Subject: FPV quadcopter kit for our flying courses

Hello,

We run FPV flying courses and need a quadcopter kit for five-inch (127 mm) propellers, sold with its motors, two cameras and video link. Pupils add propellers, controllers and a 200 g battery. We expect to sell 4,000 a year.

As sold it should weigh at most 550 g, and the bare frame with its fittings, without electronics, 160 g. With the cameras at any tilt it must fit a case 270 mm wide, 230 mm long and 125 mm high. The propellers must clear each other by 5 mm. Seen from above, they must stay out of the nose camera's view for 55 degrees either side of straight ahead.

The bought parts are settled:
- Motors: 29.5 mm across, four M3 threads on a 16 mm circle, screws entering 2.5 to 3.5 mm. Each pulls up to 14.5 N and draws 35 A in bursts.
- Controllers: M3 on a 30.5 mm square.
- Transmitter: 29 mm square, 15 mm high, M2 on a 20 mm square.
- Nose camera: 19 mm wide, M2 side threads. It must tilt from level to 45 degrees up.
- Action camera: 156 g, two 3 mm fingers, 15 mm across, for an M5 bolt. It must tilt from level to 40 degrees up and stay put at full throttle.
- Antenna: 5.8 mm stalk. It should stand roughly upright in fast flight, with the nose 30 to 45 degrees down, and survive knocks.

Pupils crash. They must be able to change a broken arm without lifting out the electronics, using hex keys and small spanners. Whatever scrapes the ground should be cheap to replace, and no motor wire may hang where a propeller can catch it.

Our workshop makes model aircraft. It cannot get carbon-fibre sheet, and kits are put together by hand. The frame parts should cost us no more than €45 a kit.

Regards,
Course equipment buyer

The designer's answer:

## What the flight loads ask

Each motor pulls 14.5 N at the end of an arm. Four pull 58 N on about 0.7 kg with battery, or roughly 8 g. The 156 g action camera then weighs about 12.5 N and the battery 16 N. The arms are the main structure, and the camera hinge must hold by friction.

## Keeping the propellers out of the picture

The front arms point 19 degrees forward of sideways and the rear arms 43 degrees backward. This puts the front motors 105 mm out and 46 mm ahead of the stack's centre, and the rear motors 97 mm out and 91 mm behind. The nearest motors are 137.7 mm apart, so the discs clear by 10.7 mm.

The nose lens sits 67 to 73.5 mm ahead of the centre, depending on tilt. From there the front discs begin 65 degrees off straight ahead at worst.

| Choice | Taken | Weighed against it | Why that loses |
|---|---|---|---|
| Motor layout | front arms spread sideways | square X, as long as the case allows (motors 100 mm ahead) | discs come within 35 degrees of straight ahead |
| Arms | four separate arms | arms and body in one plate | one broken arm scraps the plate and strips the aircraft |
| Sheet | phenolic laminate | glass-epoxy | stiffer, but costs more, and at 6 mm the arms, roughly 43 cm³, weigh 80 g instead of 60 g |
| Arm thickness | 6 mm | 4 mm | saves 20 g but bends (6/4)³ = 3.4 times as far |
| Small plastic parts | moulded | printed | 16,000 skids a year, at a price that won't bear slow printing |

## Arms that bend but hold

A rear arm stands 97 mm clear of the plates. Its root is 13.6 mm wide and 6 mm thick, and it tapers to about 10 mm near the motor. Just outside the plates, 93.5 mm from the motor's axis, the stress is 14.5 × 93.5 / (13.6 × 6²/6) = 17 MPa. The front arm's section through its screw hole would see 14.5 × 83.7 / (10.4 × 6²/6) = 19 MPa if the plates carried nothing. Phenolic laminate bears about 100 MPa, enough even if the hole's edge triples the 19 MPa to 58.

Stiffness is the harder limit. At 8 GPa the rear tip rises by 14.5 × 97³ / (3 × 8,000 × 245) = 2.3 mm, and the taper makes that about 2.4 mm. A 4 mm arm would rise about 8 mm, so I keep 6 mm, though the frame is then too heavy and the buyer must be asked.

## A root that slides out

Two 2 mm plates grip each root. The bottom plate runs forward to the nose and the main plate back to the tail. The root is a wedge, pushed into a notch in a hidden 6 mm key, so the arm cannot swing on its screws.

The root is forked round its stack screw, which therefore only needs slackening. An outer M3 screw runs up into a nut pressed into the main plate, so it needs no spanner above. At 0.35 N m it pulls 0.35 / (0.2 × 0.003) = 580 N. It acts 6.8 mm inside the plate's edge and gives 3.9 N m against the 1.4 N m of thrust. Rear arms have a third screw, into a standoff.

Left and right arms are the same piece turned over.

## The body and its two cameras

Standoffs 20 mm long leave 5 mm over the transmitter, and 28 mm ones reach down to the bottom plate at the nose. The top plate closes the box.

The nose camera pivots between two 1.5 mm side plates that stand 19 mm apart. They are 28.1 mm high between plates drawn to 28 mm, so the standoff screws clamp them too. A notch in the top plate lets the lens tilt from 18 degrees down to 54.5 degrees up.

The action camera's fingers sit between three nylon prongs, 14 mm above the top plate. An M5 bolt tightened to 0.5 N m over its lock nut's drag pulls 0.5 / (0.2 × 0.005) = 500 N. Even if bending the outer prongs inward takes half of that, the other 250 N on four faces, at friction 0.2 and 5 mm radius, holds 1 N m. At 45 degrees the camera asks 12.5 × 33.5 × sin 45° = 0.3 N m.

A hook-and-loop strap, 15 mm wide, runs under the top plate and closes over the battery, which could otherwise fly off into people. Round a battery 40 mm wide and 45 mm high, with 4.5 mm of plate and pad, it takes 2 × (40 + 45 + 4.5) = 179 mm. Its 250 mm leave 71 mm to close on itself. The workshop cuts it from a roll with hooks on one face and loops on the other, so it needs no buckle. The model shows it closed to that size, without the battery or the overlap. Double-sided tape keeps it under the plate while the battery is out.

## Wear, wires and antenna

Skids under the motors and a nose bumper take the scrapes and shield their own screw heads. The skids' heels stand 0.5 mm lower than the bumper.

Two opposite screws clamp each motor to the arm through steel washers, so its hold doesn't rest on nylon. The other two carry the skid. All four enter the motor by 3 mm.

The motors' own leads, 150 mm long, run along the tops of the arms to the speed controller. A circuit board on the arm would break with it and need a soldering iron. With plain leads the unscrewed motor stays soldered while the broken arm slides out underneath.

Tape wrapped round each arm holds the leads down; without it 60 to 80 mm of each would lie open. It starts 24 mm along the front arm and 20 mm along the rear one. The propellers' discs begin only 95 − 63.5 = 31.5 mm and 111.5 − 63.5 = 48 mm along. It ends 16 mm from the motor's axis, and the bell covers the leads from 14.75 mm, so about 1 mm stays open. The tape peels off by hand. The box must also hold a spare length for the new arm, which isn't in the model yet.

The antenna leans back 38 degrees in a soft holder stretched over the tail standoffs.

## Pieces, materials and processes

| Pieces | Material | Process | What it asks of the shape |
|---|---|---|---|
| Arms, key | phenolic laminate, 6 mm | routed; arms also drilled | one thickness, rounded inside corners |
| Bottom, main and top plate | phenolic laminate, 2 mm | drilled and routed | rounded inside corners; relieved corners in the tab slots of bottom and top plate |
| Side plates | phenolic laminate, 1.5 mm | drilled and routed | relief beside the tabs, so shoulders seat |
| Skids, bumper | PA6 | moulded | draft, cores from the hidden face |
| Camera mount | PA6 | moulded, one side core | slots along the pull, cored tower |
| Antenna holder | TPU | moulded | square slanted socket, no undercut |
| Hinge bolt | stainless steel 303 | turned from hexagon bar, socket broached | drill room under the socket |
| Battery pad | foam, 2.5 mm | die-cut | rounded corners |
| Battery strap | PA6 hook-and-loop, 15 mm wide | cut from the roll | one width, square ends |
| Lead tapes | PVC tape, 19 mm wide | cut from the roll | 240 mm for a front arm and 330 mm for a rear one, for two layers |

Bought: motors, cameras, transmitter, antenna, aluminium standoffs and cone washers, steel washers, screws and nuts.

## Order of assembly

1. Screw the bumper and long standoffs to the bottom plate, and lay on the key.
2. Press the nuts into the main plate, and add the transmitter and tail standoffs.
3. Lay the main plate over the key. Fit the stack screws with their nuts slack.
4. Slide in the arms. Fit the arm screws, cone washers and rear root standoffs, and tighten everything.
5. Fit the motors and skids, lay the leads along the arms and wrap tape round both.
6. Stand the nose camera in its side plates, and fit the antenna holder and antenna.
7. Stick the pad on the top plate and put the strap round both. Press the hinge nut into the camera mount, then screw on the top plate and the mount.
8. Fit the action camera and its bolt.

## Check against the brief

| Target | Verdict |
|---|---|
| 550 g as sold | met: about 515 g |
| Bare frame 160 g | **missed**: about 185 g with the strap (515 g less 326 g of bought electronics with their motor leads and 4 g of tape) |
| Case 270 × 230 × 125 mm | met: 245 × 209 × 113 mm at the worst camera tilts |
| Propeller gap 5 mm | met: 10.7 mm |
| View clear for 55 degrees | met: 65 degrees at worst |
| Bought parts' faces, motor screws 2.5 to 3.5 mm deep | faces met; depth not shown: 3 mm as drawn, but an M3 × 12 may be 0.35 mm off, which leaves 0.15 mm for arm and skid. The laminate's tolerance must be added in, and sheets sorted or screws shortened to suit |
| 14.5 N a motor | met: 19 MPa in the arms, at most 58 at a hole's edge, against about 100 |
| Nose camera to 45 degrees | met: 54.5 degrees |
| Action camera to 40 degrees | met: 45 degrees, with the battery set back behind the leaning camera |
| Action camera stays put | to be tested; 1 N m against 0.3 N m |
| 35 A bursts | to be tested: how warm the motor leads get under their tape. 35 A heats 20 AWG copper by up to 23 K a second, so the buyer must say how long a burst lasts; beyond a few seconds the PVC must give way to a tape that bears more heat |
| Antenna upright | met: 38 degrees, within 8 degrees over the range |
| Antenna survives knocks | to be tested |
| Arm change | met: hex keys and a spanner free the arm while electronics and top plate stay on; the tape peels off, and the motor lifts off still soldered to its leads |
| Cheap wearing parts, no loose motor wires | met: moulded skids and bumper; beneath the propellers the leads are taped down to within about 1 mm of the motor's bell |
| €45 a kit | not costed; phenolic sheet, moulding and shared left and right arms serve it, but quotes for parts and moulds must be added up before release |

Weak spots:
- Phenolic bears the thrust but not hard landings. The buyer must say whether arms may break there, or whether a shop that can get carbon-epoxy should cut the frame from it on the same outlines.
- The top plate's nose holes are 3.4 mm from the edge, the tail holes of top and main plate 3.8 mm, and the bottom plate's nose holes 4.6 mm. The laminate may crack there in a crash, so the plates must first grow until every M3 hole has the 6 mm, two screw diameters, that the arm screws have.
- Mount, bumper and skids are clamped through nylon, which creeps, so their screws are tightened only to 0.15 N m and need checking; how often is still to be found by trial.
- The M3 × 18 stack screws hold the frame together but are too short for controllers. Pupils change them one at a time for M3 × 28.
## Untried strap, heavy frame

Both points hold up the release, as does whatever is left open above.

- The battery strap must still be tried in flips and hard stops, with a 200 g battery.
- For the buyer: may the bare frame weigh about 185 g with its strap? Even 4 mm arms would save only 20 of the 25 g too many, and the whole kit has about 35 g in hand. If it may not, arms and plates must both get lighter and their strength and bending be worked out again. The model has no such lighter frame.

design.py (build123d, millimetres) builds the pieces and their assembly, and ends with product, the parts list, where each made piece names the folder of its shop programs. Its other words: bodies: what moves as one, the first standing still; joins: how the copies of a body hold; joints: a tree, each at 0 in the pose drawn; holds_by: the pair that keeps a setting, or hand, or load; stops: copies that meet at the end of a range; cables: drawn only; order: each copy with the way it comes from, and how far; show: about six seconds of the product at work; carries: the load of its use; yearly: how many are made in a year; spec: the ratings, loads, sizes and flows of such a product. Part 1 of 2:

FILE: design.py
"""The nose points to -y."""
import math

from build123d import *


# Levels
PLATE, ARM_T, SIDE_T, PAD_T = 2, 6, 1.5, 2.5
SKID_H, SHORT = 6.5, 20
LONG = SHORT + PLATE + ARM_T
Z_ARM = SKID_H
Z_BOTTOM = Z_ARM - PLATE
Z_MAIN = Z_ARM + ARM_T
Z_DECK = Z_MAIN + PLATE
Z_TOP = Z_DECK + SHORT
Z_ROOF = Z_TOP + PLATE

# Holes and fasteners
M2, M3, M5 = 2, 3, 5
M2_HOLE, M3_HOLE, M3_MOULDED, M5_HOLE, M3_CORE = 2.2, 3.2, 3.4, 5.3, 2.5
HEAD_ROOM, SUNK_HEAD_D = 6.6, 2.24 * M3
PRESS_NUT_D, PRESS_NUT_H = 5.6, 1.5
PRESS_NUT_HOLE, SERRATION_D, SERRATIONS, SHANK_L = 4.2, 4.7, 12, 1.5  # M3 broaching nut: its teeth cut their own grooves in the laminate
DRAFT, CORE_R, ROOT_R = 1, 0.6, 0.4
ON_FLOOR, UNDER_FLOOR = (Align.CENTER, Align.CENTER, Align.MIN), (Align.CENTER, Align.CENTER, Align.MAX)

# Arms: each has its origin at its stack screw and runs along its own x. Outlines are corners (x, y, radius).
STACK = 30.5  # flight stack standard: M3 on a 30.5 square
FRONT_ANGLE, FRONT_REACH, FRONT_STEP = -19, 95, 19.3  # at the step the motor leads climb onto the main plate
REAR_ANGLE, REAR_REACH, REAR_STEP = 43, 111.5, 15.3
FRONT_ARM = Location((STACK / 2, -STACK / 2), FRONT_ANGLE)
REAR_ARM = Location((STACK / 2, STACK / 2), REAR_ANGLE)
FRONT_BOLT, REAR_BOLT, REAR_POST = (11.3, 0), (7.8, -0.7), (9.5, 8.5)  # the arm screws stand 2 d from the edges of arm and plates
ROOT_HALF, SHOULDER, TAPER_FROM = 6.8, -2, 24
NOSE, FORK_R = -13, 0.6  # wedge-shaped root, forked round the stack screw
POST_LOBE = [(18, ROOT_HALF, 3), (13.5, 14.5, 6), (4.5, 14.5, 6), (1.5, ROOT_HALF, 2)]  # 2 d of laminate round the third standoff's screw
NECK = (-23, 5, 22)
MOTOR_PAD = [(-7.5, 12, 3), (-0.5, 9.8, 6), (7, 11.8, 3), (17.5, 3.5, 3)]  # about the motor's axis
MOTOR_PCD, SHAFT_ROOM = 16, 6.5  # motor standard 16 x 16: four M3, 16 apart across the axis
KEY_TIP, NOTCH_R, KEY_HOLE = -4, 1.8, 10

# Plates: the half at +x, from nose to tail
NOSE_POST, CAGE_POST, TAIL_POST = (12, -70.5), (12, -28.5), (15.5, 73)
BOTTOM = [(0, -77.8, 45), (16.5, -74.6, 3), (17.5, -42, 35), (23, -29, 12), (32, -25, 5), (32, -15, 5), (19, -2, 9), (28.5, 15, 6),
          (27, 24, 6), (19, 34, 4), (11.5, 32, 4), (5, 20, 6)]
BOTTOM_WINDOWS = [[(6, -69, 2), (6, -56, 2)], [(6, -51, 2), (6, -34, 2)]]
MAIN = [(7, -19.5, 12), (24, -27.5, 7), (32.5, -24, 5), (32, -16, 6), (22.5, -2, 14), (30, 15, 7), (27.5, 23.5, 7), (15.5, 38, 8),
        (15, 62, 14), (19.3, 70.5, 4), (19.3, 76.8, 3), (12, 76.8, 4), (6, 73, 6)]
MAIN_WINDOW = [(6.5, 23, 2), (6.5, 31, 2)]
LENS_NOTCH = [(4.5, -60.5, 4), (8, -65, 6), (8.6, -74, 3), (15.5, -74, 3), (14.8, -52, 60)]
TOP = LENS_NOTCH + [(16.5, -31, 30), (19.5, -14, 20), (17, 4, 25), (21, 22, 15), (21, 30, 6), (16, 38, 10), (16, 55, 25), (19.3, 69, 8),
                    (19.3, 76.8, 3), (12, 76.8, 4), (6, 72, 6)]
PAD = [(4, -31, 2), (9, -23.5, 2), (17, -23.5, 1.5), (19, -14, 15), (16.5, 4, 25), (20, 19.5, 2), (11, 28.5, 2), (17, 35, 2), (15.5, 42, 10),
       (15.5, 56, 10), (16, 66, 2), (10, 68.5, 3), (4, 65, 5)]
SIDE_WINDOWS = [[(3.5, -20, 1.2), (10.5, -20, 1.2), (10, -14.5, 3), (3.5, -6, 1.2)],
                [(10, -7, 1.2), (10.5, 9, 10), (15, 18, 1.5), (12, 23, 1.2), (4, 12, 8), (4, 1.5, 8)],
                [(8.5, 35, 1.2), (11, 46, 10), (10.5, 56, 5), (5.5, 64, 1.2), (4, 49, 15)]]
CENTRE_WINDOW = [(0, 17, 1.2), (5, 27, 4), (0, 43, 1.2)]

# Nose camera cage: side plate outline in (y, height over the bottom plate)
FPV_W, FPV_Y, FPV_Z, FPV_TILT = 19, -58, 18.5, 27  # micro camera standard: 19 wide, M2 side screws
FPV_FRONT, FPV_BACK, FPV_GLASS, FPV_THREAD = -3.6, 6, -15.5, 4
FPV_ENDS = (-18, 54.5)  # at the ends of its tilt the lens meets a plate
SIDE_X = FPV_W / 2 + SIDE_T / 2
TAB_Y, TAB_L, TAB_H, TAB_RELIEF = (-59.5, -37.3), 4, 1.8, 0.8
TAB_SLOT, SLOT_RELIEF = (SIDE_T + 0.1, TAB_L + 0.05), 0.6
PINCH = 0.1  # the side plates are taller than the standoffs, so the standoffs' screws clamp them
SIDE_H, Z_SIDE = LONG + PINCH, Z_ARM - PINCH / 2
SIDE = [(-67.2, 0, 1), (-53.5, 0, 1), (-51, 1.8, 2), (-44, 1.8, 2), (-42.2, 0, 1), (-32.5, 0, 0.5), (-32.5, 2, 1), (-40.5, 9, 4), (-40.5, 13, 4),
        (-32.5, 20, 4), (-32.5, SIDE_H, 0.5), (-41.7, SIDE_H, 0.5), (-41.7, LONG - 2, 1), (-46, LONG - 4.5, 3), (-54, LONG - 4, 1.5), (-54, SIDE_H, 0.5), (-67.2, SIDE_H, 1)]
SIDE_SLOT, SIDE_SPARE = ((-62, 13.8), (-57.5, 19.3)), (-54, 17.3)

# Standoffs, cone washers, hinge bolt
POST_AF, POST_CHAMFER, POST_THREAD = 5, 0.4, 8  # full M3 thread from both ends
CONE_D, CONE_TIP, CONE_H, CONE_RIM, CONE_SINK = 9, 7.4, 2.5, 0.5, 6.8
BOLT_AF, BOLT_HEAD, BOLT_L, BOLT_THREAD, BOLT_CHAMFER, BOLT_TIP = 8, 6.5, 22, 10, 0.7, 0.5
BOLT_SOCKET, BOLT_SOCKET_DEEP, BOLT_PILOT, BOLT_PILOT_DEEP = 3.05, 3, 3, 4  # for an ISO 2936 key of 3

# Skid (origin on the motor's axis, under the arm) and nose bumper
SKID_FLANGE, SKID_DRAFT = 2, 8
# Two opposite screws (M3 x 10) bear on the arm through steel washers, so that the motor's clamp doesn't rest on nylon; the other two (M3 x 12) hold the skid
WASHER_BORE, WASHER_D, WASHER_T = 3.1, 6, 1
SKID_SEAT, SKID_BOSS_D, SKID_BOSS_H, SKID_BOSS_SLOPE = 3, 9.8, 3.5, 35  # all four enter the motor by 3, of the 3.5 allowed
SKID = [(-16, 7.5, 3)] + MOTOR_PAD
HEEL_ROOT, HEEL_SOLE = [(-15.6, 7.2, 3), (-7.5, 11.4, 3), (9, 5, 3)], [(-12.5, 4, 1), (-9.5, 5.5, 1.5), (-6.5, 2, 1.5)]
TOE_ROOT, TOE_SOLE, TOE_H = [(2, 5, 2), (8, 10.4, 3), (17.1, 3.3, 3)], [(11.5, 3, 0.6), (13, 4, 1), (15, 2, 1)], 5
HEEL_CORE, HEEL_CORE_DEEP = [(-13.3, 4.5, 1), (-10.2, 6, 1), (-9.7, 1.2, 1), (-5, 1.2, 1)], 3.2
TOE_CORE, TOE_CORE_DEEP = [(7.5, 1.2, 1), (10.2, 1.2, 1), (10.2, 5.3, 1), (14.3, 2.2, 1)], 2.6
BUMPER_H, BUMPER_SEAT, BUMPER_LIP, BUMPER_DRAFT = 4, 2, 14.5, 3
BUMPER = [(0, -79.5, 45), (16.5, -76.4, 3), (16.5, -66, 3.5)]
BUMPER_CORE = [(7, -75, 1.5), (7, -68.3, 1.5)]

# Action camera mount: standard three-prong joint, fingers 3 thick and 15 across, M5 bolt
HINGE_Y, HINGE_Z, CAM_TILT = -46.5, 50.5, 21
CAM_ENDS = (-45, 45)  # the fingers meet the lips of the slots
MOUNT_T, TOWER_W, TOWER_LEAN, TOWER_DRAFT = 3.5, 16, 22, 0.5
CROWN_ENDS, CROWN_H = (-67, -32), 1.7  # the foot arches up between its screws
RAIL_CORE, RAIL_CORE_DEEP = [(6.5, -58.5, 1), (10, -63, 1), (12.8, -63, 1), (13.5, -35, 1), (8.2, -35, 1), (8.2, -56.5, 2)], 1.8
FINGER_T, FINGER_R, FINGER_X, FINGER_ROOM, FINGER_PLAY, SLOT_LIP = 3, 7.5, 3.1, 8.2, 0.1, 3
MOUNT = LENS_NOTCH + [(16.2, -24.7, 3.5), (8.3, -24.7, 3.5), (6, -32, 3)]
NUT_AF, NUT_H, NUT_COLLAR, NUT_PLAY, NUT_SEAT, NUT_BOSS_D = 8, 4.7, 1.5, 0.2, 6.5, 12.8  # boss and pocket for an ISO 7040 M5 lock nut
NUT_GRIP, RIB_R, RIB_L, RIB_LEAD = 7.7, 0.6, 3, 1.2  # crush ribs keep a nut of 7.8 to 8 when the bolt is out
TOWER_WALL, TOWER_CORE_H = 2, 6.5

ANTENNA_Y, ANTENNA_LEAN, STALK_D, STALK_FROM, STALK_TO = 77.5, 38, 5.8, -7.5, 24
FERRULE_TIP, FERRULE_D, FERRULE_H = 5, 6.8, 1.5  # the stalk's end catches under the holder
CAP_D, CAP_FROM, CAP_H = 16, 27, 12
HOLDER_H, HOLDER_LEAD = 5.5, 0.6  # its round bores stretch 10 % over the standoffs, however their flats lie
SOCKET_W, SOCKET_R = STALK_D - 0.4, 0.8  # a square socket grips the stalk on four sides and moulds without an undercut
HOLDER = [(20, 68.5, 3.5), (20, 78.5, 3), (9, 79.5, 4), (6, 86, 4)]
Z_HOLDER = Z_TOP - HOLDER_H

# Motor leads and their tape. Speed controller, flight controller, battery and propellers are the pilot's and are not part of the kit:
# the controllers bring their own M3 x 28 stack screws, the motors' leads are soldered to the speed controller, and the transmitter's supply plugs into its side socket
LEAD_D, VIDEO_D = 1.8, 1.6  # 20 AWG motor leads and video cables
LEAD_L, LEAD_Y, LEAD_Z, LEAD_RISE, LEAD_END = 150, (-3.5, 0, 3.5), 1, 5, 4  # drawn only as far as the main plate
TAPE_T, TAPE_ROOM, TAPE_END = 0.3, 2, 16  # two layers of 0.15, cut 240 (front) and 330 (rear) long from a roll 19 wide; the tape ends short of bell and skid

# Battery strap, cut 250 long and drawn closed round a battery of STRAP_BAY (width, height), without its overlap
STRAP_W, STRAP_T, STRAP_Y, STRAP_BAY, STRAP_R = 15, 1.5, 46.5, (40, 45), 0.5

# Motor
MOTOR_VOLTS, MOTOR_AMPS, THRUST = 25.2, 35, 14.5  # at full throttle
BELL_D, BELL_FROM, BELL_RIM, MOTOR_H, STUD, SEAT_D = 29.5, 4.2, 14, 16.5, 12.5, 12
BELL_WINDOW, BELL_WINDOWS, BELL_TURN = [(7, 0, 0.8), (12.4, -3.8, 0.8), (12.4, 3.8, 0.8)], 6, 42
FOOT_R, FOOT_W, MOTOR_THREAD = 11.5, 6.5, 3.5
STATOR_D, STATOR_H, TEETH, TUBE_D, SPINDLE_D = 23, 6, 12, 9, 4

# Video transmitter. Standard face: M2 on a 20 square
VTX_W, VTX_H, VTX_Y, VTX_HOLES, VTX_POSTS, VTX_THREAD = 29, 14, 48, 20, 25.5, 2.9
VTX_BASE, VTX_DECK, VTX_GAP, VTX_FINS, VTX_FIN_PITCH, VTX_PORT_Z = 3, 2.4, 2.2, 6, 3.6, 11
VTX_BOARDS = (VTX_BASE, VTX_BASE + VTX_GAP + VTX_DECK)

# Action camera: places on its faces are (across, up) from the hinge
CAM_W, CAM_H, CAM_D, CAM_R, CAM_LIFT = 72, 51, 27, 8, 8
COVER_W, COVER_OUT, FRAME_W, BEZEL_W, BEZEL_DEEP, LENS_D, LENS_DEEP = 32, 6, 28.5, 23, 2, 12, 1.5
COVER_AT = ((CAM_W - COVER_W) / 2, CAM_LIFT + CAM_H - COVER_W / 2)
SCREEN_AT, SCREEN, SCREEN_FRAME, SCREEN_DEEP = (-15, 37.5), (25, 26), (31, 31), 0.6
LAMP_AT, MIC_AT, MIC_PITCH, BUTTON_AT, DOOR_SLITS = (-15, 55), (19.3, 20.2), 2.2, (2.8, 33.7), ((2, 24), (2, 14.3))
CASE_SEAM, SEAM_W, FINGER_BAY, FINGER_BAY_DEEP = 4, 0.3, (42, 16), 1
SHUTTER_AT = (-18, 1)


def outline(corners):
    """A flat face through corners (x, y, radius)."""
    if sum(a[0] * b[1] - a[1] * b[0] for a, b in zip(corners, corners[1:] + corners[:1])) < 0:
        corners = corners[::-1]
    with BuildSketch() as face:
        Polygon(*[c[:2] for c in corners], align=None)
        for x, y, r in corners:
            fillet(face.vertices().sort_by_distance((x, y, 0))[0], r)
    return face.face()


def drafted(corners, height, angle=DRAFT, edge=0):
    """A block on z = 0 that narrows toward height, where its edge may be rounded."""
    with BuildPart() as block:
        extrude(outline(corners), height)
        draft(block.faces().filter_by(Plane.XY, reverse=True), Plane.XY if height > 0 else Plane.YX, angle)
        if edge:
            fillet(block.edges().filter_by_position(Axis.Z, height - 0.01, height + 0.01), edge)
    return block.part


def flipped(corners):
    return [(-c[0], *c[1:]) for c in corners]


def about_y(half):
    """Corners or holes of both sides, from those at +x."""
    return half + flipped([c for c in half[::-1] if c[0]])


def about_x(half):
    return half + [(x, -y, r) for x, y, r in half[::-1] if y]


def on_arm(arm, point):
    return tuple((arm * Pos(*point)).position)[:2]


def hexagon(across_flats):
    return RegularPolygon(across_flats / 2, 6, major_radius=False)


STACK_HOLES = about_y([(STACK / 2, -STACK / 2), (STACK / 2, STACK / 2)])
BOLT_HOLES = about_y([on_arm(FRONT_ARM, FRONT_BOLT), on_arm(REAR_ARM, REAR_BOLT)])
NOSE_POSTS, CAGE_POSTS, TAIL_POSTS = about_y([NOSE_POST]), about_y([CAGE_POST]), about_y([TAIL_POST])
ARM_POSTS = about_y([on_arm(REAR_ARM, REAR_POST)])
VTX_SCREWS = about_y([(VTX_HOLES / 2, VTX_Y - VTX_HOLES / 2), (VTX_HOLES / 2, VTX_Y + VTX_HOLES / 2)])
TAB_PLACES = about_y([(SIDE_X, y) for y in TAB_Y])
WINDOWS = SIDE_WINDOWS + [flipped(w) for w in SIDE_WINDOWS] + [about_y(CENTRE_WINDOW)]
MOTOR_HOLES = PolarLocations(MOTOR_PCD / 2, 4, 45).locations
SKID_HOLES, CLAMP_HOLES = MOTOR_HOLES[::2], MOTOR_HOLES[1::2]


def tab_slot():
    """Takes a side plate's square tab: the cutter runs out sideways at the four corners."""
    with BuildSketch() as slot:
        Rectangle(*TAB_SLOT)
        with GridLocations(TAB_SLOT[0], TAB_SLOT[1] - 2 * SLOT_RELIEF, 2, 2):
            Circle(SLOT_RELIEF)
    return slot.sketch


def make_arm(reach, holes, lobe=()):
    """The forked root slides off its stack screw, which is only slackened to change an arm."""
    flank = [(SHOULDER, ROOT_HALF, 3), (TAPER_FROM, ROOT_HALF, 30)] + [(reach + x, y, r) for x, y, r in [NECK] + MOTOR_PAD]
    corners = about_x([(NOSE, 0, FORK_R)] + flank)
    corners[2:2] = lobe[::-1]
    with BuildPart() as arm:
        with BuildSketch():
            add(outline(corners))
            SlotArc(Edge.make_line((NOSE, 0), (0, 0)), M3_HOLE, mode=Mode.SUBTRACT)
            with Locations(*holes, *[Pos(reach, 0) * hole for hole in MOTOR_HOLES]):
                Circle(M3_HOLE / 2, mode=Mode.SUBTRACT)
            with Locations((reach, 0)):
                Circle(SHAFT_ROOM / 2, mode=Mode.SUBTRACT)
        extrude(amount=ARM_T)
        fillet(arm.edges().filter_by(Axis.Z).group_by(Axis.X)[0], FORK_R)
    return arm.part


def make_front_arm():
    return make_arm(FRONT_REACH, [FRONT_BOLT])


def make_rear_arm():
    return make_arm(REAR_REACH, [REAR_BOLT, REAR_POST], POST_LOBE)


def make_arm_key():
    """Each root is pushed home on both flanks of its notch, which keeps the arm from swinging on its screws."""
    half = ROOT_HALF * (KEY_TIP - NOSE) / (SHOULDER - NOSE)
    notch = [(KEY_TIP, -half, 1), (NOSE, 0, NOTCH_R), (KEY_TIP, half, 1)]
    corners = [(*on_arm(arm, (x, y)), r) for arm in (FRONT_ARM, REAR_ARM) for x, y, r in notch]
    with BuildPart() as key:
        with BuildSketch():
            add(outline(about_y(corners)))
            Circle(KEY_HOLE / 2, mode=Mode.SUBTRACT)
        extrude(amount=ARM_T)
    return key.part


def make_bottom_plate():
    with BuildPart() as plate:
        with BuildSketch():
            add(outline(about_y(BOTTOM)))
            add([outline(about_y(w)) for w in BOTTOM_WINDOWS], mode=Mode.SUBTRACT)
            with Locations(*STACK_HOLES, *BOLT_HOLES, *NOSE_POSTS, *CAGE_POSTS, *ARM_POSTS):
                Circle(M3_HOLE / 2, mode=Mode.SUBTRACT)
            with Locations(*TAB_PLACES):
                add(tab_slot(), mode=Mode.SUBTRACT)
        extrude(amount=PLATE)
    return plate.part


def make_main_plate():
    with BuildPart() as plate:
        with BuildSketch():
            add(outline(about_y(MAIN)))
            add(outline(about_y(MAIN_WINDOW)), mode=Mode.SUBTRACT)
            for places, d in ((STACK_HOLES + ARM_POSTS + TAIL_POSTS, M3_HOLE), (BOLT_HOLES, PRESS_NUT_HOLE), (VTX_SCREWS, M2_HOLE)):
                with Locations(*places):
                    Circle(d / 2, mode=Mode.SUBTRACT)
        extrude(amount=PLATE)
    return plate.part


def make_top_plate():
    with BuildPart() as plate:
        with BuildSketch():
            add(outline(about_y(TOP)))
            add([outline(w) for w in WINDOWS], mode=Mode.SUBTRACT)
            with Locations(*NOSE_POSTS, *CAGE_POSTS, *ARM_POSTS, *TAIL_POSTS):
                Circle(M3_HOLE / 2, mode=Mode.SUBTRACT)
            with Locations(*TAB_PLACES):
                add(tab_slot(), mode=Mode.SUBTRACT)
        extrude(amount=PLATE)
    return plate.part


def make_side_plate():
    with BuildPart() as plate:
        with BuildSketch():
            add(outline(SIDE))
            with Locations(*[(y, z) for y in TAB_Y for z in (0, SIDE_H)]):
                RectangleRounded(TAB_L, 2 * TAB_H, 0.3)
                with GridLocations(TAB_L + 2 * TAB_RELIEF, 0, 2, 1):
                    Circle(TAB_RELIEF, mode=Mode.SUBTRACT)  # cutter relief lets the shoulders seat
            with Locations((FPV_Y, FPV_Z - Z_SIDE), SIDE_SPARE):
                Circle(M2_HOLE / 2, mode=Mode.SUBTRACT)
            SlotArc(Edge.make_line(*SIDE_SLOT), M2_HOLE, mode=Mode.SUBTRACT)
        extrude(amount=SIDE_T)
    return plate.part


def make_battery_pad():
    with BuildPart() as pad:
        with BuildSketch():
            add(outline(about_y(PAD)))
            add([outline(w) for w in WINDOWS], mode=Mode.SUBTRACT)
        extrude(amount=PAD_T)
    return pad.part

# Turned part
def make_hinge_bolt():
    corner = BOLT_AF / math.sqrt(3)
    with BuildPart() as bolt:
        with BuildSketch():
            hexagon(BOLT_AF)
        extrude(amount=BOLT_HEAD)
        with BuildSketch(Plane.XZ):
            Polygon((corner - BOLT_CHAMFER, BOLT_HEAD), (corner + 1, BOLT_HEAD - BOLT_CHAMFER - 1), (corner + 1, BOLT_HEAD), align=None)
        revolve(axis=Axis.Z, mode=Mode.SUBTRACT)
        Cylinder(M5 / 2, BOLT_L, align=UNDER_FLOOR)
        chamfer(bolt.edges().sort_by(Axis.Z)[0], BOLT_TIP)
        with BuildSketch(Plane.XY.offset(BOLT_HEAD)):
            hexagon(BOLT_SOCKET)
        extrude(amount=-BOLT_SOCKET_DEEP, mode=Mode.SUBTRACT)
        with Locations((0, 0, BOLT_HEAD)):
            Hole(BOLT_PILOT / 2, BOLT_PILOT_DEEP)
    return bolt.part


# Moulded parts
def head_pocket(seat):
    """Room for a button head that bears seat below z = 0."""
    with BuildPart() as pocket:
        with BuildSketch(Plane.XY.offset(-seat)):
            Circle(HEAD_ROOM / 2)
        extrude(amount=-SKID_H, taper=-DRAFT)
        fillet(pocket.edges().sort_by(Axis.Z)[-1], ROOT_R)
    return pocket.part

def make_skid():
    with BuildPart() as skid:
        add(drafted(about_x(SKID), -SKID_FLANGE, SKID_DRAFT))
        for root, sole, height in ((HEEL_ROOT, HEEL_SOLE, SKID_H), (TOE_ROOT, TOE_SOLE, TOE_H)):
            loft([Pos(Z=-SKID_FLANGE) * outline(about_x(root)), Pos(Z=-height) * outline(about_x(sole))])
        with BuildSketch(Plane.XY.offset(-SKID_FLANGE)):
            with Locations(*SKID_HOLES):
                Circle(SKID_BOSS_D / 2)
        extrude(amount=SKID_FLANGE - SKID_BOSS_H, taper=SKID_BOSS_SLOPE)
        for core, deep in ((HEEL_CORE, HEEL_CORE_DEEP), (TOE_CORE, TOE_CORE_DEEP)):
            add(drafted(about_x(core), -deep, edge=CORE_R), mode=Mode.SUBTRACT)
        with Locations(*SKID_HOLES):
            add(head_pocket(SKID_SEAT), mode=Mode.SUBTRACT)
            Hole(M3_MOULDED / 2)
        with BuildSketch():
            Circle(SHAFT_ROOM / 2)
            with Locations(*CLAMP_HOLES):
                Circle(HEAD_ROOM / 2)
        extrude(amount=-SKID_H, taper=-DRAFT, mode=Mode.SUBTRACT)
    return skid.part


def make_bumper():
    """z = 0 bears under the bottom plate; the lip covers its front edge."""
    with BuildPart() as bumper:
        add(drafted(about_y(BUMPER), -BUMPER_H, BUMPER_DRAFT, edge=0.6))
        with BuildSketch():
            add(outline(about_y(BUMPER)))
            add(outline(about_y(BOTTOM)), mode=Mode.SUBTRACT)
            Rectangle(2 * BUMPER_LIP, 200, mode=Mode.INTERSECT)
        extrude(amount=PLATE, taper=DRAFT)
        add(drafted(about_y(BUMPER_CORE), BUMPER_SEAT - BUMPER_H, edge=CORE_R), mode=Mode.SUBTRACT)
        with Locations(*NOSE_POSTS):
            add(head_pocket(BUMPER_SEAT), mode=Mode.SUBTRACT)
            Hole(M3_MOULDED / 2)
    return bumper.part


def make_camera_mount():
    """z = 0 lies on the top plate."""
    axle = HINGE_Z - Z_ROOF
    lean, slope = math.radians(TOWER_LEAN), math.tan(math.radians(TOWER_DRAFT))
    across = Plane.YZ.offset(-TOWER_W).shift_origin((-TOWER_W, HINGE_Y, 0))
    along = Plane.XZ.offset(-HINGE_Y)

    def gable(radius):
        apex = axle + radius / math.sin(lean)
        return [(-apex * math.tan(lean), 0), (apex * math.tan(lean), 0), (0, apex)]

    def upright(middle, width, at, way):
        """A section that is width wide at height at, and widens upward (way 1) or downward (-1) by the draft."""
        low, high = width / 2 - way * slope * at, width / 2 + way * slope * (2 * axle - at)
        return [(middle - low, 0), (middle + low, 0), (middle + high, 2 * axle), (middle - high, 2 * axle)]

    with BuildPart() as slots:
        with BuildSketch(across):
            with Locations((0, axle)):
                Circle(FINGER_ROOM)
            with Locations((0, axle - SLOT_LIP)):
                Rectangle(4 * FINGER_R, 2 * FINGER_R, align=(Align.CENTER, Align.MIN))
        extrude(amount=2 * TOWER_W)
        with BuildSketch(along):
            for x in (-FINGER_X, FINGER_X):
                Polygon(*upright(x, FINGER_T + FINGER_PLAY, axle - FINGER_ROOM, 1), align=None)
        extrude(amount=TOWER_W, both=True, mode=Mode.INTERSECT)
        fillet(slots.edges().filter_by(lambda edge: edge.center().Z < axle - SLOT_LIP - 1), ROOT_R)
    with BuildPart() as core:
        with BuildSketch(across):
            Polygon(*gable(FINGER_R - TOWER_WALL), align=None)
            Rectangle(4 * FINGER_R, 2 * TOWER_CORE_H, mode=Mode.INTERSECT)
            with Locations((0, axle)):
                Circle(FINGER_ROOM + TOWER_WALL, mode=Mode.SUBTRACT)
        extrude(amount=2 * TOWER_W)
        with BuildSketch(along):
            Polygon(*upright(0, TOWER_W - 2 * TOWER_WALL, 0, -2), align=None)
        extrude(amount=TOWER_W, both=True, mode=Mode.INTERSECT)
        fillet(core.edges().filter_by(lambda edge: edge.center().Z > 0.1), CORE_R)
    with BuildPart() as foot:
        with BuildSketch(Plane.YZ):
            Rectangle(200, MOUNT_T, align=(Align.CENTER, Align.MIN))
            with BuildLine():
                crown = Line(*[(y, MOUNT_T) for y in CROWN_ENDS])
                SagittaArc(crown @ 0, crown @ 1, CROWN_H)
            make_face()
        extrude(amount=2 * TOWER_W, both=True)
        add(drafted(about_y(MOUNT), axle), mode=Mode.INTERSECT)
        add([drafted(rail, RAIL_CORE_DEEP, edge=CORE_R) for rail in (RAIL_CORE, flipped(RAIL_CORE))], mode=Mode.SUBTRACT)
    with BuildPart() as mount:
        with BuildSketch(across) as profile:
            Polygon(*gable(FINGER_R), align=None)
            fillet(profile.vertices().sort_by(Axis.Y)[-1], FINGER_R)
        extrude(amount=2 * TOWER_W)
        with BuildSketch(along):
            Polygon(*upright(0, TOWER_W, axle - BOLT_AF / 2, -1), align=None)
        extrude(amount=TOWER_W, both=True, mode=Mode.INTERSECT)
        fillet([e for e in mount.edges() if abs(e.center().X) > 1 and e.center().Z > 1], 0.8)
        add(foot.part)
        fillet(mount.faces().filter_by(GeomType.CYLINDER).sort_by(SortBy.AREA)[-1].inner_wires().edges(), 0.7)
        add([slots.part, core.part], mode=Mode.SUBTRACT)
        seat = Plane((-NUT_SEAT, HINGE_Y, axle), x_dir=(0, 1, 0), z_dir=(-1, 0, 0))
        with BuildSketch(seat):
            Circle(NUT_BOSS_D / 2)
        extrude(amount=NUT_H, taper=DRAFT)
        with BuildSketch(seat):
            hexagon(NUT_AF + NUT_PLAY)
        extrude(amount=NUT_H, taper=-TOWER_DRAFT, mode=Mode.SUBTRACT)
        with Locations(seat):
            Hole(M5_HOLE / 2)
            with PolarLocations(NUT_GRIP / 2 + RIB_R, 6, 30):
                Cylinder(RIB_R, RIB_L, align=ON_FLOOR)
                with Locations((0, 0, RIB_L)):
                    Cone(RIB_R, RIB_R / 3, RIB_LEAD, align=ON_FLOOR)
        with Locations(*[(x, y, MOUNT_T) for x, y in NOSE_POSTS + CAGE_POSTS]):
            Hole(M3_MOULDED / 2)
    return mount.part


def make_antenna_holder():
    with BuildPart() as holder:
        add(drafted(about_y(HOLDER), HOLDER_H))
        with Locations(*TAIL_POSTS):
            Hole(POST_AF / 2)
        chamfer(holder.faces().sort_by(Axis.Z)[0].inner_wires().edges(), HOLDER_LEAD)
        with BuildSketch(Pos(0, ANTENNA_Y, HOLDER_H / 2) * Rot(X=-ANTENNA_LEAN)):
            RectangleRounded(SOCKET_W, SOCKET_W, SOCKET_R)
        extrude(amount=2 * HOLDER_H, both=True, mode=Mode.SUBTRACT)
    return holder.part


# Cut from rolls, drawn as they sit on the aircraft
def make_lead_tape(reach, step):
    """z = 0 is level with the arm's underside. The turns beneath the arm are not drawn."""
    start, end = step + LEAD_RISE, reach - TAPE_END
    flank = [(SHOULDER, ROOT_HALF, 3), (TAPER_FROM, ROOT_HALF, 30)] + [(reach + x, y, r) for x, y, r in [NECK] + MOTOR_PAD]
    with BuildPart() as tape:
        for spread, mode in ((TAPE_T, Mode.ADD), (0, Mode.SUBTRACT)):
            with BuildSketch():
                add(outline(about_x([(x, y + spread, r) for x, y, r in flank])))
                with Locations(((start + end) / 2, 0)):
                    Rectangle(end - start, 4 * ROOT_HALF, mode=Mode.INTERSECT)
            extrude(amount=ARM_T + TAPE_ROOM + spread, mode=mode)
    return tape.part


def make_front_lead_tape():
    return make_lead_tape(FRONT_REACH, FRONT_STEP)


def make_rear_lead_tape():
    return make_lead_tape(REAR_REACH, REAR_STEP)


def make_battery_strap():
    """z = 0 lies under the top plate."""
    wide, high = STRAP_BAY[0], PLATE + PAD_T + STRAP_BAY[1]
    with BuildPart() as strap:
        with BuildSketch(Plane.XZ):
            with Locations((0, high / 2)):
                RectangleRounded(wide + 2 * STRAP_T, high + 2 * STRAP_T, STRAP_R + STRAP_T)
                RectangleRounded(wide, high, STRAP_R, mode=Mode.SUBTRACT)
        extrude(amount=STRAP_W / 2, both=True)
    return strap.part


# Bought units
def make_motor_base():
    with BuildPart() as base:
        with BuildSketch():
            for angle in (45, -45):
                RectangleRounded(2 * FOOT_R, FOOT_W, 2, rotation=angle)
            Circle(TUBE_D / 2 + 2)
        extrude(amount=MOTOR_THREAD)
        with BuildSketch(Plane.XY.offset(MOTOR_THREAD)):
            Circle(FOOT_R + 1.5)
            Circle(FOOT_R - 1, mode=Mode.SUBTRACT)
        extrude(amount=-1)
        with BuildSketch():
            Circle(TUBE_D / 2)
        extrude(amount=BELL_RIM - 1.5)
        with Locations(*MOTOR_HOLES):
            Hole(M3 / 2)
        Hole(SPINDLE_D / 2 + 0.05)
    return base.part


def make_motor_windings():
    with BuildPart() as stator:
        with Locations((0, 0, (BELL_FROM + BELL_RIM - 1) / 2)):
            Cylinder(STATOR_D / 2, STATOR_H)
            Cylinder(STATOR_D / 2 - 0.8, BELL_RIM - BELL_FROM - 2)
            Cylinder(TUBE_D / 2, MOTOR_H, mode=Mode.SUBTRACT)
            with PolarLocations(STATOR_D / 2, TEETH):
                Box(10, 0.9, MOTOR_H, mode=Mode.SUBTRACT)
    return stator.part


def make_motor_bell():
    rim, bore, hub, roof = BELL_D / 2, STATOR_D / 2 + 0.4, SPINDLE_D / 2, BELL_RIM - 0.8
    with BuildPart() as bell:
        with BuildSketch(Plane.XZ) as section:
            Polygon((hub, roof), (bore, roof), (bore, BELL_FROM), (rim, BELL_FROM), (rim, BELL_RIM), (SEAT_D / 2, MOTOR_H), (hub, MOTOR_H), align=None)
            fillet(section.vertices().sort_by_distance((rim, BELL_RIM, 0))[0], 1)
        revolve(axis=Axis.Z)
        with BuildSketch(Plane.XY.offset(roof)):
            with PolarLocations(0, BELL_WINDOWS, BELL_TURN):
                add(outline(BELL_WINDOW))
        extrude(amount=MOTOR_H - roof, mode=Mode.SUBTRACT)
    return bell.part


def make_motor_shaft():
    with BuildPart() as shaft:
        Cylinder(SPINDLE_D / 2, MOTOR_H, align=ON_FLOOR)
        with Locations((0, 0, MOTOR_H)):
            Cylinder(M5 / 2, STUD, align=ON_FLOOR)
        chamfer(shaft.edges().sort_by(Axis.Z)[-1], 0.5)
    return shaft.part


def make_nose_camera_housing():
    """Origin on the pivot; it looks along -y."""
    with BuildPart() as housing:
        with Locations((0, (FPV_FRONT + FPV_BACK) / 2, 0)):
            Box(FPV_W, FPV_BACK - FPV_FRONT, FPV_W)
        fillet(housing.edges().filter_by(Axis.Y), 1.5)
        with Locations(Plane.YZ.offset(FPV_W / 2), Plane.ZY.offset(FPV_W / 2)):
            Hole(M2 / 2, FPV_THREAD)
    return housing.part


def make_nose_camera_barrel():
    with BuildPart() as barrel:
        with BuildSketch():
            Polygon((0, FPV_FRONT), (6.5, FPV_FRONT), (6.5, -8), (6, -8), (6, -11), (7.2, -12), (7.2, -16.5), (6.7, -17), (4, -17), (3.3, FPV_GLASS), (0, FPV_GLASS), align=None)
        revolve(axis=Axis.Y)
    return barrel.part


def make_lens(diameter, rise):
    """A domed glass on y = 0, toward -y."""
    with BuildPart() as lens:
        with BuildSketch():
            with BuildLine():
                Polyline((0, -rise), (0, 0), (diameter / 2, 0))
                TangentArc((0, -rise), (diameter / 2, 0), tangent=(1, 0))
            make_face()
        revolve(axis=Axis.Y)
    return lens.part


def make_transmitter_case():
    """Three finned decks on corner posts, with a socket at the side."""
    with BuildPart() as case:
        for z, thick in ((0, VTX_BASE), *[(z + VTX_GAP, VTX_DECK) for z in VTX_BOARDS]):
            with BuildSketch(Plane.XY.offset(z)):
                RectangleRounded(VTX_W, VTX_W, 1.5)
            extrude(amount=thick)
        with BuildSketch():
            with GridLocations(VTX_POSTS, VTX_POSTS, 2, 2):
                Circle(1.9)
        extrude(amount=VTX_H + 1)
        fillet(case.edges().group_by(Axis.Z)[-1], 1)
        with BuildSketch(Plane.XY.offset(VTX_BOARDS[1] + VTX_GAP + VTX_DECK)):
            with GridLocations(VTX_FIN_PITCH, 0, VTX_FINS, 1):
                Rectangle(1.6, VTX_W)
        extrude(amount=1.3)
        with BuildSketch(Plane.YZ.offset(VTX_W / 2).shift_origin((VTX_W / 2, 0, VTX_PORT_Z))):
            SlotOverall(8.4, 1.6)
        extrude(amount=-3, mode=Mode.SUBTRACT)
        with Locations(Plane.YX):
            with GridLocations(VTX_HOLES, VTX_HOLES, 2, 2):
                Hole(M2 / 2, VTX_THREAD)
    return case.part


def make_transmitter_board():
    with BuildPart() as board:
        with BuildSketch():
            Rectangle(VTX_W - 2, VTX_W - 2)
            with GridLocations(VTX_POSTS, VTX_POSTS, 2, 2):
                Rectangle(4.4, 4.4, mode=Mode.SUBTRACT)
        extrude(amount=VTX_GAP)
    return board.part


def make_antenna_stalk():
    with BuildPart() as stalk:
        with BuildSketch(Plane.XY.offset(STALK_TO)):
            Circle(STALK_D / 2)
        extrude(amount=STALK_FROM + FERRULE_H - STALK_TO)
        with Locations((0, 0, STALK_FROM)):
            Cone(FERRULE_TIP / 2, FERRULE_D / 2, FERRULE_H, align=ON_FLOOR)
        chamfer(stalk.edges().sort_by(Axis.Z)[-1], 0.5)
    return stalk.part


def make_antenna_element():
    with BuildPart() as element:
        with BuildSketch(Plane.XZ):
            Polygon((0, STALK_TO), (2, STALK_TO), (2, CAP_FROM + 2), (6, CAP_FROM + 2), (6, CAP_FROM + 3), (1.5, CAP_FROM + 3),
                    (1.5, CAP_FROM + 9), (6, CAP_FROM + 9), (6, CAP_FROM + 10), (0, CAP_FROM + 10), align=None)
        revolve(axis=Axis.Z)
    return element.part


def make_antenna_cap():
    with BuildPart() as cap:
        with Locations((0, 0, CAP_FROM + CAP_H / 2)):
            Cylinder(CAP_D / 2, CAP_H)
            fillet(cap.edges().filter_by(GeomType.CIRCLE), 2)
            Cylinder(CAP_D / 2 - 1.5, CAP_H - 3, mode=Mode.SUBTRACT)
        with Locations((0, 0, CAP_FROM)):
            Cylinder(2, 4, mode=Mode.SUBTRACT)
    return cap.part


CAM_FRONT = Plane.XZ.offset(CAM_D / 2)


def make_action_camera_body():
    """Origin on the hinge; it looks along -y."""
    side = Plane.YZ.offset(CAM_W / 2)
    with BuildPart() as body:
        with BuildSketch(CAM_FRONT):
            with Locations((0, CAM_LIFT + CAM_H / 2)):
                RectangleRounded(CAM_W, CAM_H, CAM_R)
        extrude(amount=-CAM_D)
        fillet(body.faces().filter_by(Axis.Y).edges(), 2)
        with BuildPart() as cover:
            with BuildSketch(CAM_FRONT.offset(COVER_OUT)):
                with Locations(COVER_AT):
                    RectangleRounded(COVER_W, COVER_W, CAM_R)
            extrude(amount=-COVER_OUT - 2)
            fillet(cover.faces().sort_by(Axis.Y)[0].edges(), 1)
        for depth, at, size in ((0, COVER_AT, (COVER_W, COVER_W)), (CASE_SEAM, (0, CAM_LIFT + CAM_H / 2), (CAM_W, CAM_H))):  # seams of lens cover and front shell
            with BuildSketch(CAM_FRONT.offset(-depth)):
                with Locations(at):
                    RectangleRounded(size[0] + 1, size[1] + 1, CAM_R)
                    RectangleRounded(size[0] - 2 * SEAM_W, size[1] - 2 * SEAM_W, CAM_R - SEAM_W, mode=Mode.SUBTRACT)
            extrude(amount=SEAM_W, mode=Mode.SUBTRACT)
        with BuildSketch(Plane.XY.offset(CAM_LIFT)):  # bay that the fingers fold into
            RectangleRounded(*FINGER_BAY, 3)
        extrude(amount=FINGER_BAY_DEEP, mode=Mode.SUBTRACT)
        with BuildSketch(CAM_FRONT.offset(COVER_OUT)):  # lens window and its frame
            with Locations(COVER_AT):
                RectangleRounded(FRAME_W, FRAME_W, 6)
        extrude(amount=-0.5, mode=Mode.SUBTRACT)
        with BuildSketch(CAM_FRONT.offset(COVER_OUT)):
            with Locations(COVER_AT):
                RectangleRounded(BEZEL_W, BEZEL_W, 2)
        extrude(amount=-BEZEL_DEEP, mode=Mode.SUBTRACT)
        with BuildSketch(CAM_FRONT):  # screen frame, status lamp, microphone
            with Locations(SCREEN_AT):
                RectangleRounded(*SCREEN_FRAME, 3)
            with Locations(LAMP_AT):
                SlotOverall(3.5, 0.8)
            with Locations(MIC_AT):
                with GridLocations(MIC_PITCH, MIC_PITCH, 3, 3):
                    Circle(0.65)
        extrude(amount=-SCREEN_DEEP, mode=Mode.SUBTRACT)
        with BuildSketch(side):  # seam of the mode button, slits of the drain door
            with Locations(BUTTON_AT):
                RectangleRounded(12, 12, 3)
                RectangleRounded(10.8, 10.8, 2.4, mode=Mode.SUBTRACT)
            with Locations(*DOOR_SLITS):
                Rectangle(17, 1)
        extrude(amount=-1, mode=Mode.SUBTRACT)
        with BuildSketch(Plane.XY.offset(CAM_LIFT + CAM_H)):  # shutter button
            with Locations(SHUTTER_AT):
                RectangleRounded(13, 12, 3)
        extrude(amount=0.5)
        with BuildSketch(CAM_FRONT.offset(-CAM_D)):  # rear screen
            with Locations((0, CAM_LIFT + CAM_H / 2)):
                RectangleRounded(CAM_W - 12, CAM_H - 10, 3)
        extrude(amount=0.3, mode=Mode.SUBTRACT)
        for x in (-FINGER_X, FINGER_X):
            with BuildSketch(Plane.YZ.offset(x)):
                Circle(FINGER_R)
                Rectangle(2 * FINGER_R, CAM_LIFT + FINGER_BAY_DEEP, align=(Align.CENTER, Align.MIN))
                Circle(M5_HOLE / 2, mode=Mode.SUBTRACT)
            extrude(amount=FINGER_T / 2, both=True)
    return body.part


def make_action_camera_screen():
    with BuildPart() as screen:
        with BuildSketch(CAM_FRONT.offset(-SCREEN_DEEP)):
            with Locations(SCREEN_AT):
                RectangleRounded(*SCREEN, 1)
        extrude(amount=0.4)
    return screen.part


def make_action_camera_bezel():
    with BuildPart() as bezel:
        with BuildSketch(CAM_FRONT.offset(COVER_OUT - BEZEL_DEEP)):
            with Locations(COVER_AT):
                RectangleRounded(BEZEL_W - 0.2, BEZEL_W - 0.2, 2)
        extrude(amount=1.4)
        with BuildSketch(CAM_FRONT.offset(COVER_OUT)):
            with Locations(COVER_AT):
                Circle(10.3)
                Circle(9.9, mode=Mode.SUBTRACT)
                Circle(8.2)
                Circle(7.5, mode=Mode.SUBTRACT)
                Circle(LENS_D / 2 + 0.2)
        extrude(amount=-LENS_DEEP, mode=Mode.SUBTRACT)
    return bezel.part


# Standard parts
def make_standoff(length):
    with BuildPart() as post:
        Cylinder(0.59 * POST_AF, length, align=ON_FLOOR)
        chamfer(post.edges().filter_by(GeomType.CIRCLE), POST_CHAMFER)
        with BuildSketch():
            hexagon(POST_AF)
            Circle(M3_CORE / 2, mode=Mode.SUBTRACT)
        extrude(amount=length, mode=Mode.INTERSECT)
        with Locations((0, 0, 0), (0, 0, length)):
            Cylinder(M3 / 2, 2 * POST_THREAD, mode=Mode.SUBTRACT)
    return post.part

def make_long_standoff():
    return make_standoff(LONG)


def make_short_standoff():
    return make_standoff(SHORT)


def make_cone_washer():
    """Seat for an ISO 10642 M3 head."""
    with BuildPart() as washer:
        with BuildSketch(Plane.XZ):
            Polygon((M3_HOLE / 2, 0), (CONE_D / 2, 0), (CONE_D / 2, CONE_RIM), (CONE_TIP / 2, CONE_H), (CONE_SINK / 2, CONE_H),
                    (M3_HOLE / 2, CONE_H - (CONE_SINK - M3_HOLE) / 2), align=None)
        revolve(axis=Axis.Z)
    return washer.part


def make_motor_washer():
    with BuildPart() as washer:
        Cylinder(WASHER_D / 2, WASHER_T, align=ON_FLOOR)
        Hole(WASHER_BORE / 2)
    return washer.part


def make_button_screw(length):
    d, head_d, head_h, socket = M3, 5.7, 1.65, 2
    with BuildPart() as screw:
        with BuildSketch(Plane.XZ):
            with BuildLine():
                Polyline((socket * 0.62, head_h), (0, head_h), (0, -length), (d / 2 - 0.3, -length), (d / 2, 0.3 - length), (d / 2, 0), (head_d / 2, 0), (head_d / 2, 0.25))
                RadiusArc((socket * 0.62, head_h), (head_d / 2, 0.25), head_d / 2)
            make_face()
        revolve(axis=Axis.Z)
        with BuildSketch(Plane.XY.offset(head_h)):
            hexagon(socket)
        extrude(amount=-1.1, mode=Mode.SUBTRACT)
    return screw.part


def make_pan_screw(length):
    with BuildPart() as screw:
        Cylinder(2, 1.6, align=ON_FLOOR)
        fillet(screw.edges().sort_by(Axis.Z)[-1], 0.9)
        Cylinder(M2 / 2, length, align=UNDER_FLOOR)
        with BuildSketch(Plane.XY.offset(1.6)):
            Rectangle(2, 0.5)
            Rectangle(0.5, 2)
        extrude(amount=-1, mode=Mode.SUBTRACT)
    return screw.part


def make_countersunk_screw(length):
    with BuildPart() as screw:
        with BuildSketch(Plane.XZ):
            Polygon((0, 0), (0, -length), (M3 / 2 - 0.3, -length), (M3 / 2, 0.3 - length), (M3 / 2, (M3 - SUNK_HEAD_D) / 2), (SUNK_HEAD_D / 2, 0), align=None)
        revolve(axis=Axis.Z)
        with BuildSketch():
            hexagon(2)
        extrude(amount=-1.1, mode=Mode.SUBTRACT)
    return screw.part


def make_nut(d, across_flats, height, collar=0):
    with BuildPart() as nut:
        with BuildSketch():
            hexagon(across_flats)
        extrude(amount=height)
        if collar:
            with BuildSketch(Plane.XY.offset(height)):
                Circle(across_flats / 2 - 0.15)
            extrude(amount=collar)
            fillet(nut.edges().sort_by(Axis.Z)[-1], 0.6)
        Hole(d / 2)
    return nut.part


def make_press_nut():
    with BuildPart() as nut:
        Cylinder(PRESS_NUT_D / 2, PRESS_NUT_H, align=ON_FLOOR)
        with BuildSketch():
            Circle(PRESS_NUT_HOLE / 2)
            with PolarLocations(SERRATION_D / 2 - 0.5, SERRATIONS):
                RegularPolygon(0.5, 4)
        extrude(amount=-SHANK_L)
        Hole(M3 / 2)
    return nut.part


# Places. The arms at -x are those at +x turned over.
OVER = Pos(Z=ARM_T) * Rot(Y=180)

ARMS = [FRONT_ARM, REAR_ARM] + [Location((-STACK / 2, arm.position.Y), 180 - angle) for arm, angle in ((FRONT_ARM, FRONT_ANGLE), (REAR_ARM, REAR_ANGLE))]
TIPS = [arm * Pos(X=reach) for arm, reach in zip(ARMS, (FRONT_REACH, REAR_REACH) * 2)]
MOTORS = [Pos(Z=Z_MAIN) * tip for tip in TIPS]
LEAD_STEPS = [arm * Pos(step, 0, Z_MAIN) for arm, step in zip(ARMS, (FRONT_STEP, REAR_STEP) * 2)]
NOSE_CAMERA = Pos(0, FPV_Y, FPV_Z) * Rot(X=-FPV_TILT)
ACTION_CAMERA = Pos(0, HINGE_Y, HINGE_Z) * Rot(X=-CAM_TILT)
ANTENNA = Pos(0, ANTENNA_Y, Z_HOLDER + HOLDER_H / 2) * Rot(X=-ANTENNA_LEAN)
TRANSMITTER = Pos(0, VTX_Y, Z_DECK)


def standing(places, z, piece):
    return [Pos(x, y, z) * piece for x, y in places]


def hanging(places, z, piece):
    return [Pos(x, y, z) * Rot(X=180) * piece for x, y in places]


if __name__ == "__main__":
    front_arm, rear_arm, side_plate, skid = make_front_arm(), make_rear_arm(), make_side_plate(), make_skid()
    front_tape, rear_tape = make_front_lead_tape(), make_rear_lead_tape()
    base, windings, bell, shaft, washer = make_motor_base(), make_motor_windings(), make_motor_bell(), make_motor_shaft(), make_motor_washer()
    screw_8, screw_10, screw_12, screw_m2 = make_button_screw(8), make_button_screw(10), make_button_screw(12), make_pan_screw(4)
    assembly = Compound(children=[
        Pos(Z=Z_BOTTOM) * make_bottom_plate(),  # Bottom plate-1
        Pos(Z=Z_MAIN) * make_main_plate(),  # Main plate-1
        Pos(Z=Z_TOP) * make_top_plate(),  # Top plate-1
        *[Pos(Z=Z_ARM) * turn * FRONT_ARM * front_arm for turn in (Pos(), OVER)],  # Front arm
        *[Pos(Z=Z_ARM) * turn * REAR_ARM * rear_arm for turn in (Pos(), OVER)],  # Rear arm
        Pos(Z=Z_ARM) * make_arm_key(),  # Arm key-1
        *[Pos(x - SIDE_T / 2, 0, Z_SIDE) * Plane.YZ.location * side_plate for x in (SIDE_X, -SIDE_X)],  # Side plate
        *standing(NOSE_POSTS + CAGE_POSTS, Z_ARM, make_long_standoff()),  # Long standoff
        *standing(ARM_POSTS + TAIL_POSTS, Z_DECK, make_short_standoff()),  # Short standoff
        *hanging(BOLT_HOLES, Z_BOTTOM, make_cone_washer()),  # Cone washer
        *[Pos(Z=Z_ARM) * tip * skid for tip in TIPS],  # Skid
        Pos(Z=Z_BOTTOM) * make_bumper(),  # Bumper-1
        Pos(Z=Z_ROOF) * make_camera_mount(),  # Camera mount-1
        Pos(TOWER_W / 2, HINGE_Y, HINGE_Z) * Rot(Y=90) * Rot(Z=15) * make_hinge_bolt(),  # Hinge bolt-1
        Pos(Z=Z_ROOF) * make_battery_pad(),  # Battery pad-1
        Pos(Z=Z_HOLDER) * make_antenna_holder(),  # Antenna holder-1
        *[Pos(Z=Z_ARM) * arm * front_tape for arm in ARMS[::2]],  # Front lead tape
        *[Pos(Z=Z_ARM) * arm * rear_tape for arm in ARMS[1::2]],  # Rear lead tape
        Pos(0, STRAP_Y, Z_TOP) * make_battery_strap(),  # Battery strap-1
        *[place * base for place in MOTORS],  # Motor base
        *[place * windings for place in MOTORS],  # Motor windings
        *[place * bell for place in MOTORS],  # Motor bell
        *[place * shaft for place in MOTORS],  # Motor shaft
        NOSE_CAMERA * make_nose_camera_housing(),  # Nose camera housing-1
        NOSE_CAMERA * make_nose_camera_barrel(),  # Nose camera barrel-1
        NOSE_CAMERA * Pos(Y=FPV_GLASS) * make_lens(6.4, 1.2),  # Nose camera lens-1
        TRANSMITTER * make_transmitter_case(),  # Transmitter case-1
        *[TRANSMITTER * Pos(Z=z) * make_transmitter_board() for z in VTX_BOARDS],  # Transmitter board
        ANTENNA * make_antenna_stalk(),  # Antenna stalk-1
        ANTENNA * make_antenna_element(),  # Antenna element-1
        ANTENNA * make_antenna_cap(),  # Antenna cap-1
        ACTION_CAMERA * make_action_camera_body(),  # Action camera body-1
        ACTION_CAMERA * make_action_camera_screen(),  # Action camera screen-1
        ACTION_CAMERA * make_action_camera_bezel(),  # Action camera bezel-1
        ACTION_CAMERA * Pos(COVER_AT[0], LENS_DEEP - CAM_D / 2 - COVER_OUT, COVER_AT[1]) * make_lens(LENS_D, 1.3),  # Action camera lens-1
        *standing(BOLT_HOLES, Z_DECK, make_press_nut()),  # Press nut
        *hanging(BOLT_HOLES, Z_BOTTOM - CONE_H + (CONE_SINK - SUNK_HEAD_D) / 2, make_countersunk_screw(14)),  # Arm screw
        *hanging(STACK_HOLES, Z_BOTTOM, make_button_screw(18)),  # Stack screw
        *standing(STACK_HOLES, Z_DECK, make_nut(M3, 5.5, 2.4, 1.6)),  # Stack nut
        *hanging(NOSE_POSTS, Z_BOTTOM - BUMPER_SEAT, screw_10),  # Bumper screw
        *hanging(ARM_POSTS, Z_BOTTOM, make_button_screw(16)),  # Root screw
        *hanging(CAGE_POSTS, Z_BOTTOM, screw_8),  # Plate screw
        *hanging(TAIL_POSTS, Z_MAIN, screw_8),  # Plate screw
        *standing(ARM_POSTS + TAIL_POSTS, Z_ROOF, screw_8),  # Plate screw
        *standing(NOSE_POSTS + CAGE_POSTS, Z_ROOF + MOUNT_T, screw_12),  # Mount screw
        *[tip * hole * Pos(Z=Z_ARM - WASHER_T) * washer for tip in TIPS for hole in CLAMP_HOLES],  # Motor washer
        *[tip * hole * Pos(Z=Z_ARM - WASHER_T) * Rot(X=180) * screw_10 for tip in TIPS for hole in CLAMP_HOLES],  # Motor screw
        *[tip * hole * Pos(Z=Z_ARM - SKID_SEAT) * Rot(X=180) * screw_12 for tip in TIPS for hole in SKID_HOLES],  # Skid screw
        *hanging(VTX_SCREWS, Z_MAIN, screw_m2),  # Transmitter screw
        *[NOSE_CAMERA * Rot(Y=angle) * Pos(Z=FPV_W / 2 + SIDE_T) * screw_m2 for angle in (90, -90)],  # Camera screw
        Plane((-NUT_SEAT, HINGE_Y, HINGE_Z), x_dir=(0, 1, 0), z_dir=(-1, 0, 0)).location * make_nut(M5, NUT_AF, NUT_H, NUT_COLLAR),  # Hinge nut-1
    ])


def copies(name, *numbers):
    return [f"{name}-{n}" for n in numbers]


def carbon(folder):
    return {"folder": folder, "material": "phenolic laminate", "finish": "#37383a plastic"}


def tapped(d, pitch, start, end):
    return {"male": False, "d": d, "pitch": pitch, "from": start, "to": end}


def standoff(length, grams):
    return {"bought": f"hexagon standoff M3 x {length}, female-female, {POST_AF} across flats, aluminium", "material": "aluminium 6061-T6", "finish": "black anodised",
            "grams": grams, "threads": [tapped(M3, 0.5, [0, 0, 0], [0, 0, POST_THREAD]), tapped(M3, 0.5, [0, 0, length], [0, 0, length - POST_THREAD])]}


def lead(body, place, point, way):
    """A point of a cable and its direction, given in a piece's own coordinates."""
    at = (place * Pos(*point)).position
    return [body, list(at), list((place * Pos(*point) * Pos(*way)).position - at)]


FOUR = (1, 2, 3, 4)
BELOW, ABOVE = {"from": [0, 0, -1], "travel": 25}, {"from": [0, 0, 1], "travel": 40}
MOTOR = f"brushless propeller motor 2306, 1750 KV, {MOTOR_VOLTS} V {MOTOR_AMPS} A, M5 shaft, leads {LEAD_L} long"
FPV = "FPV micro camera 19 mm, 5 V 0.5 W"
VTX = "digital video transmitter 5.8 GHz, 7 to 26 V 6 W"
AERIAL = "circularly polarised antenna 5.8 GHz"
ACTION = "action camera with its own battery and two hinge fingers"
ARM_COPIES = ["Front arm-1", "Rear arm-1", "Front arm-2", "Rear arm-2"]
NOSE_CAMERA_PARTS = ["Nose camera housing-1", "Nose camera barrel-1", "Nose camera lens-1"]
ACTION_CAMERA_PARTS = ["Action camera body-1", "Action camera screen-1", "Action camera bezel-1", "Action camera lens-1"]

product = {
    "name": "Five-inch deadcat FPV quadcopter frame with motors and cameras",
    "yearly": 4000,
    "pieces": {
        "Bottom plate": carbon("bottom_plate"),
        "Main plate": carbon("main_plate"),
        "Top plate": carbon("top_plate"),
        "Front arm": carbon("front_arm"),
        "Rear arm": carbon("rear_arm"),
        "Arm key": carbon("arm_key"),
        "Side plate": carbon("side_plate"),
        "Hinge bolt": {"folder": "hinge_bolt", "material": "stainless steel 303", "finish": "stainless steel"},
        "Skid": {"folder": "skid", "material": "PA6", "finish": "#c8965f plastic"},
        "Bumper": {"folder": "bumper", "material": "PA6", "finish": "#c8965f plastic"},
        "Camera mount": {"folder": "camera_mount", "material": "PA6", "finish": "#1d1d1e plastic"},
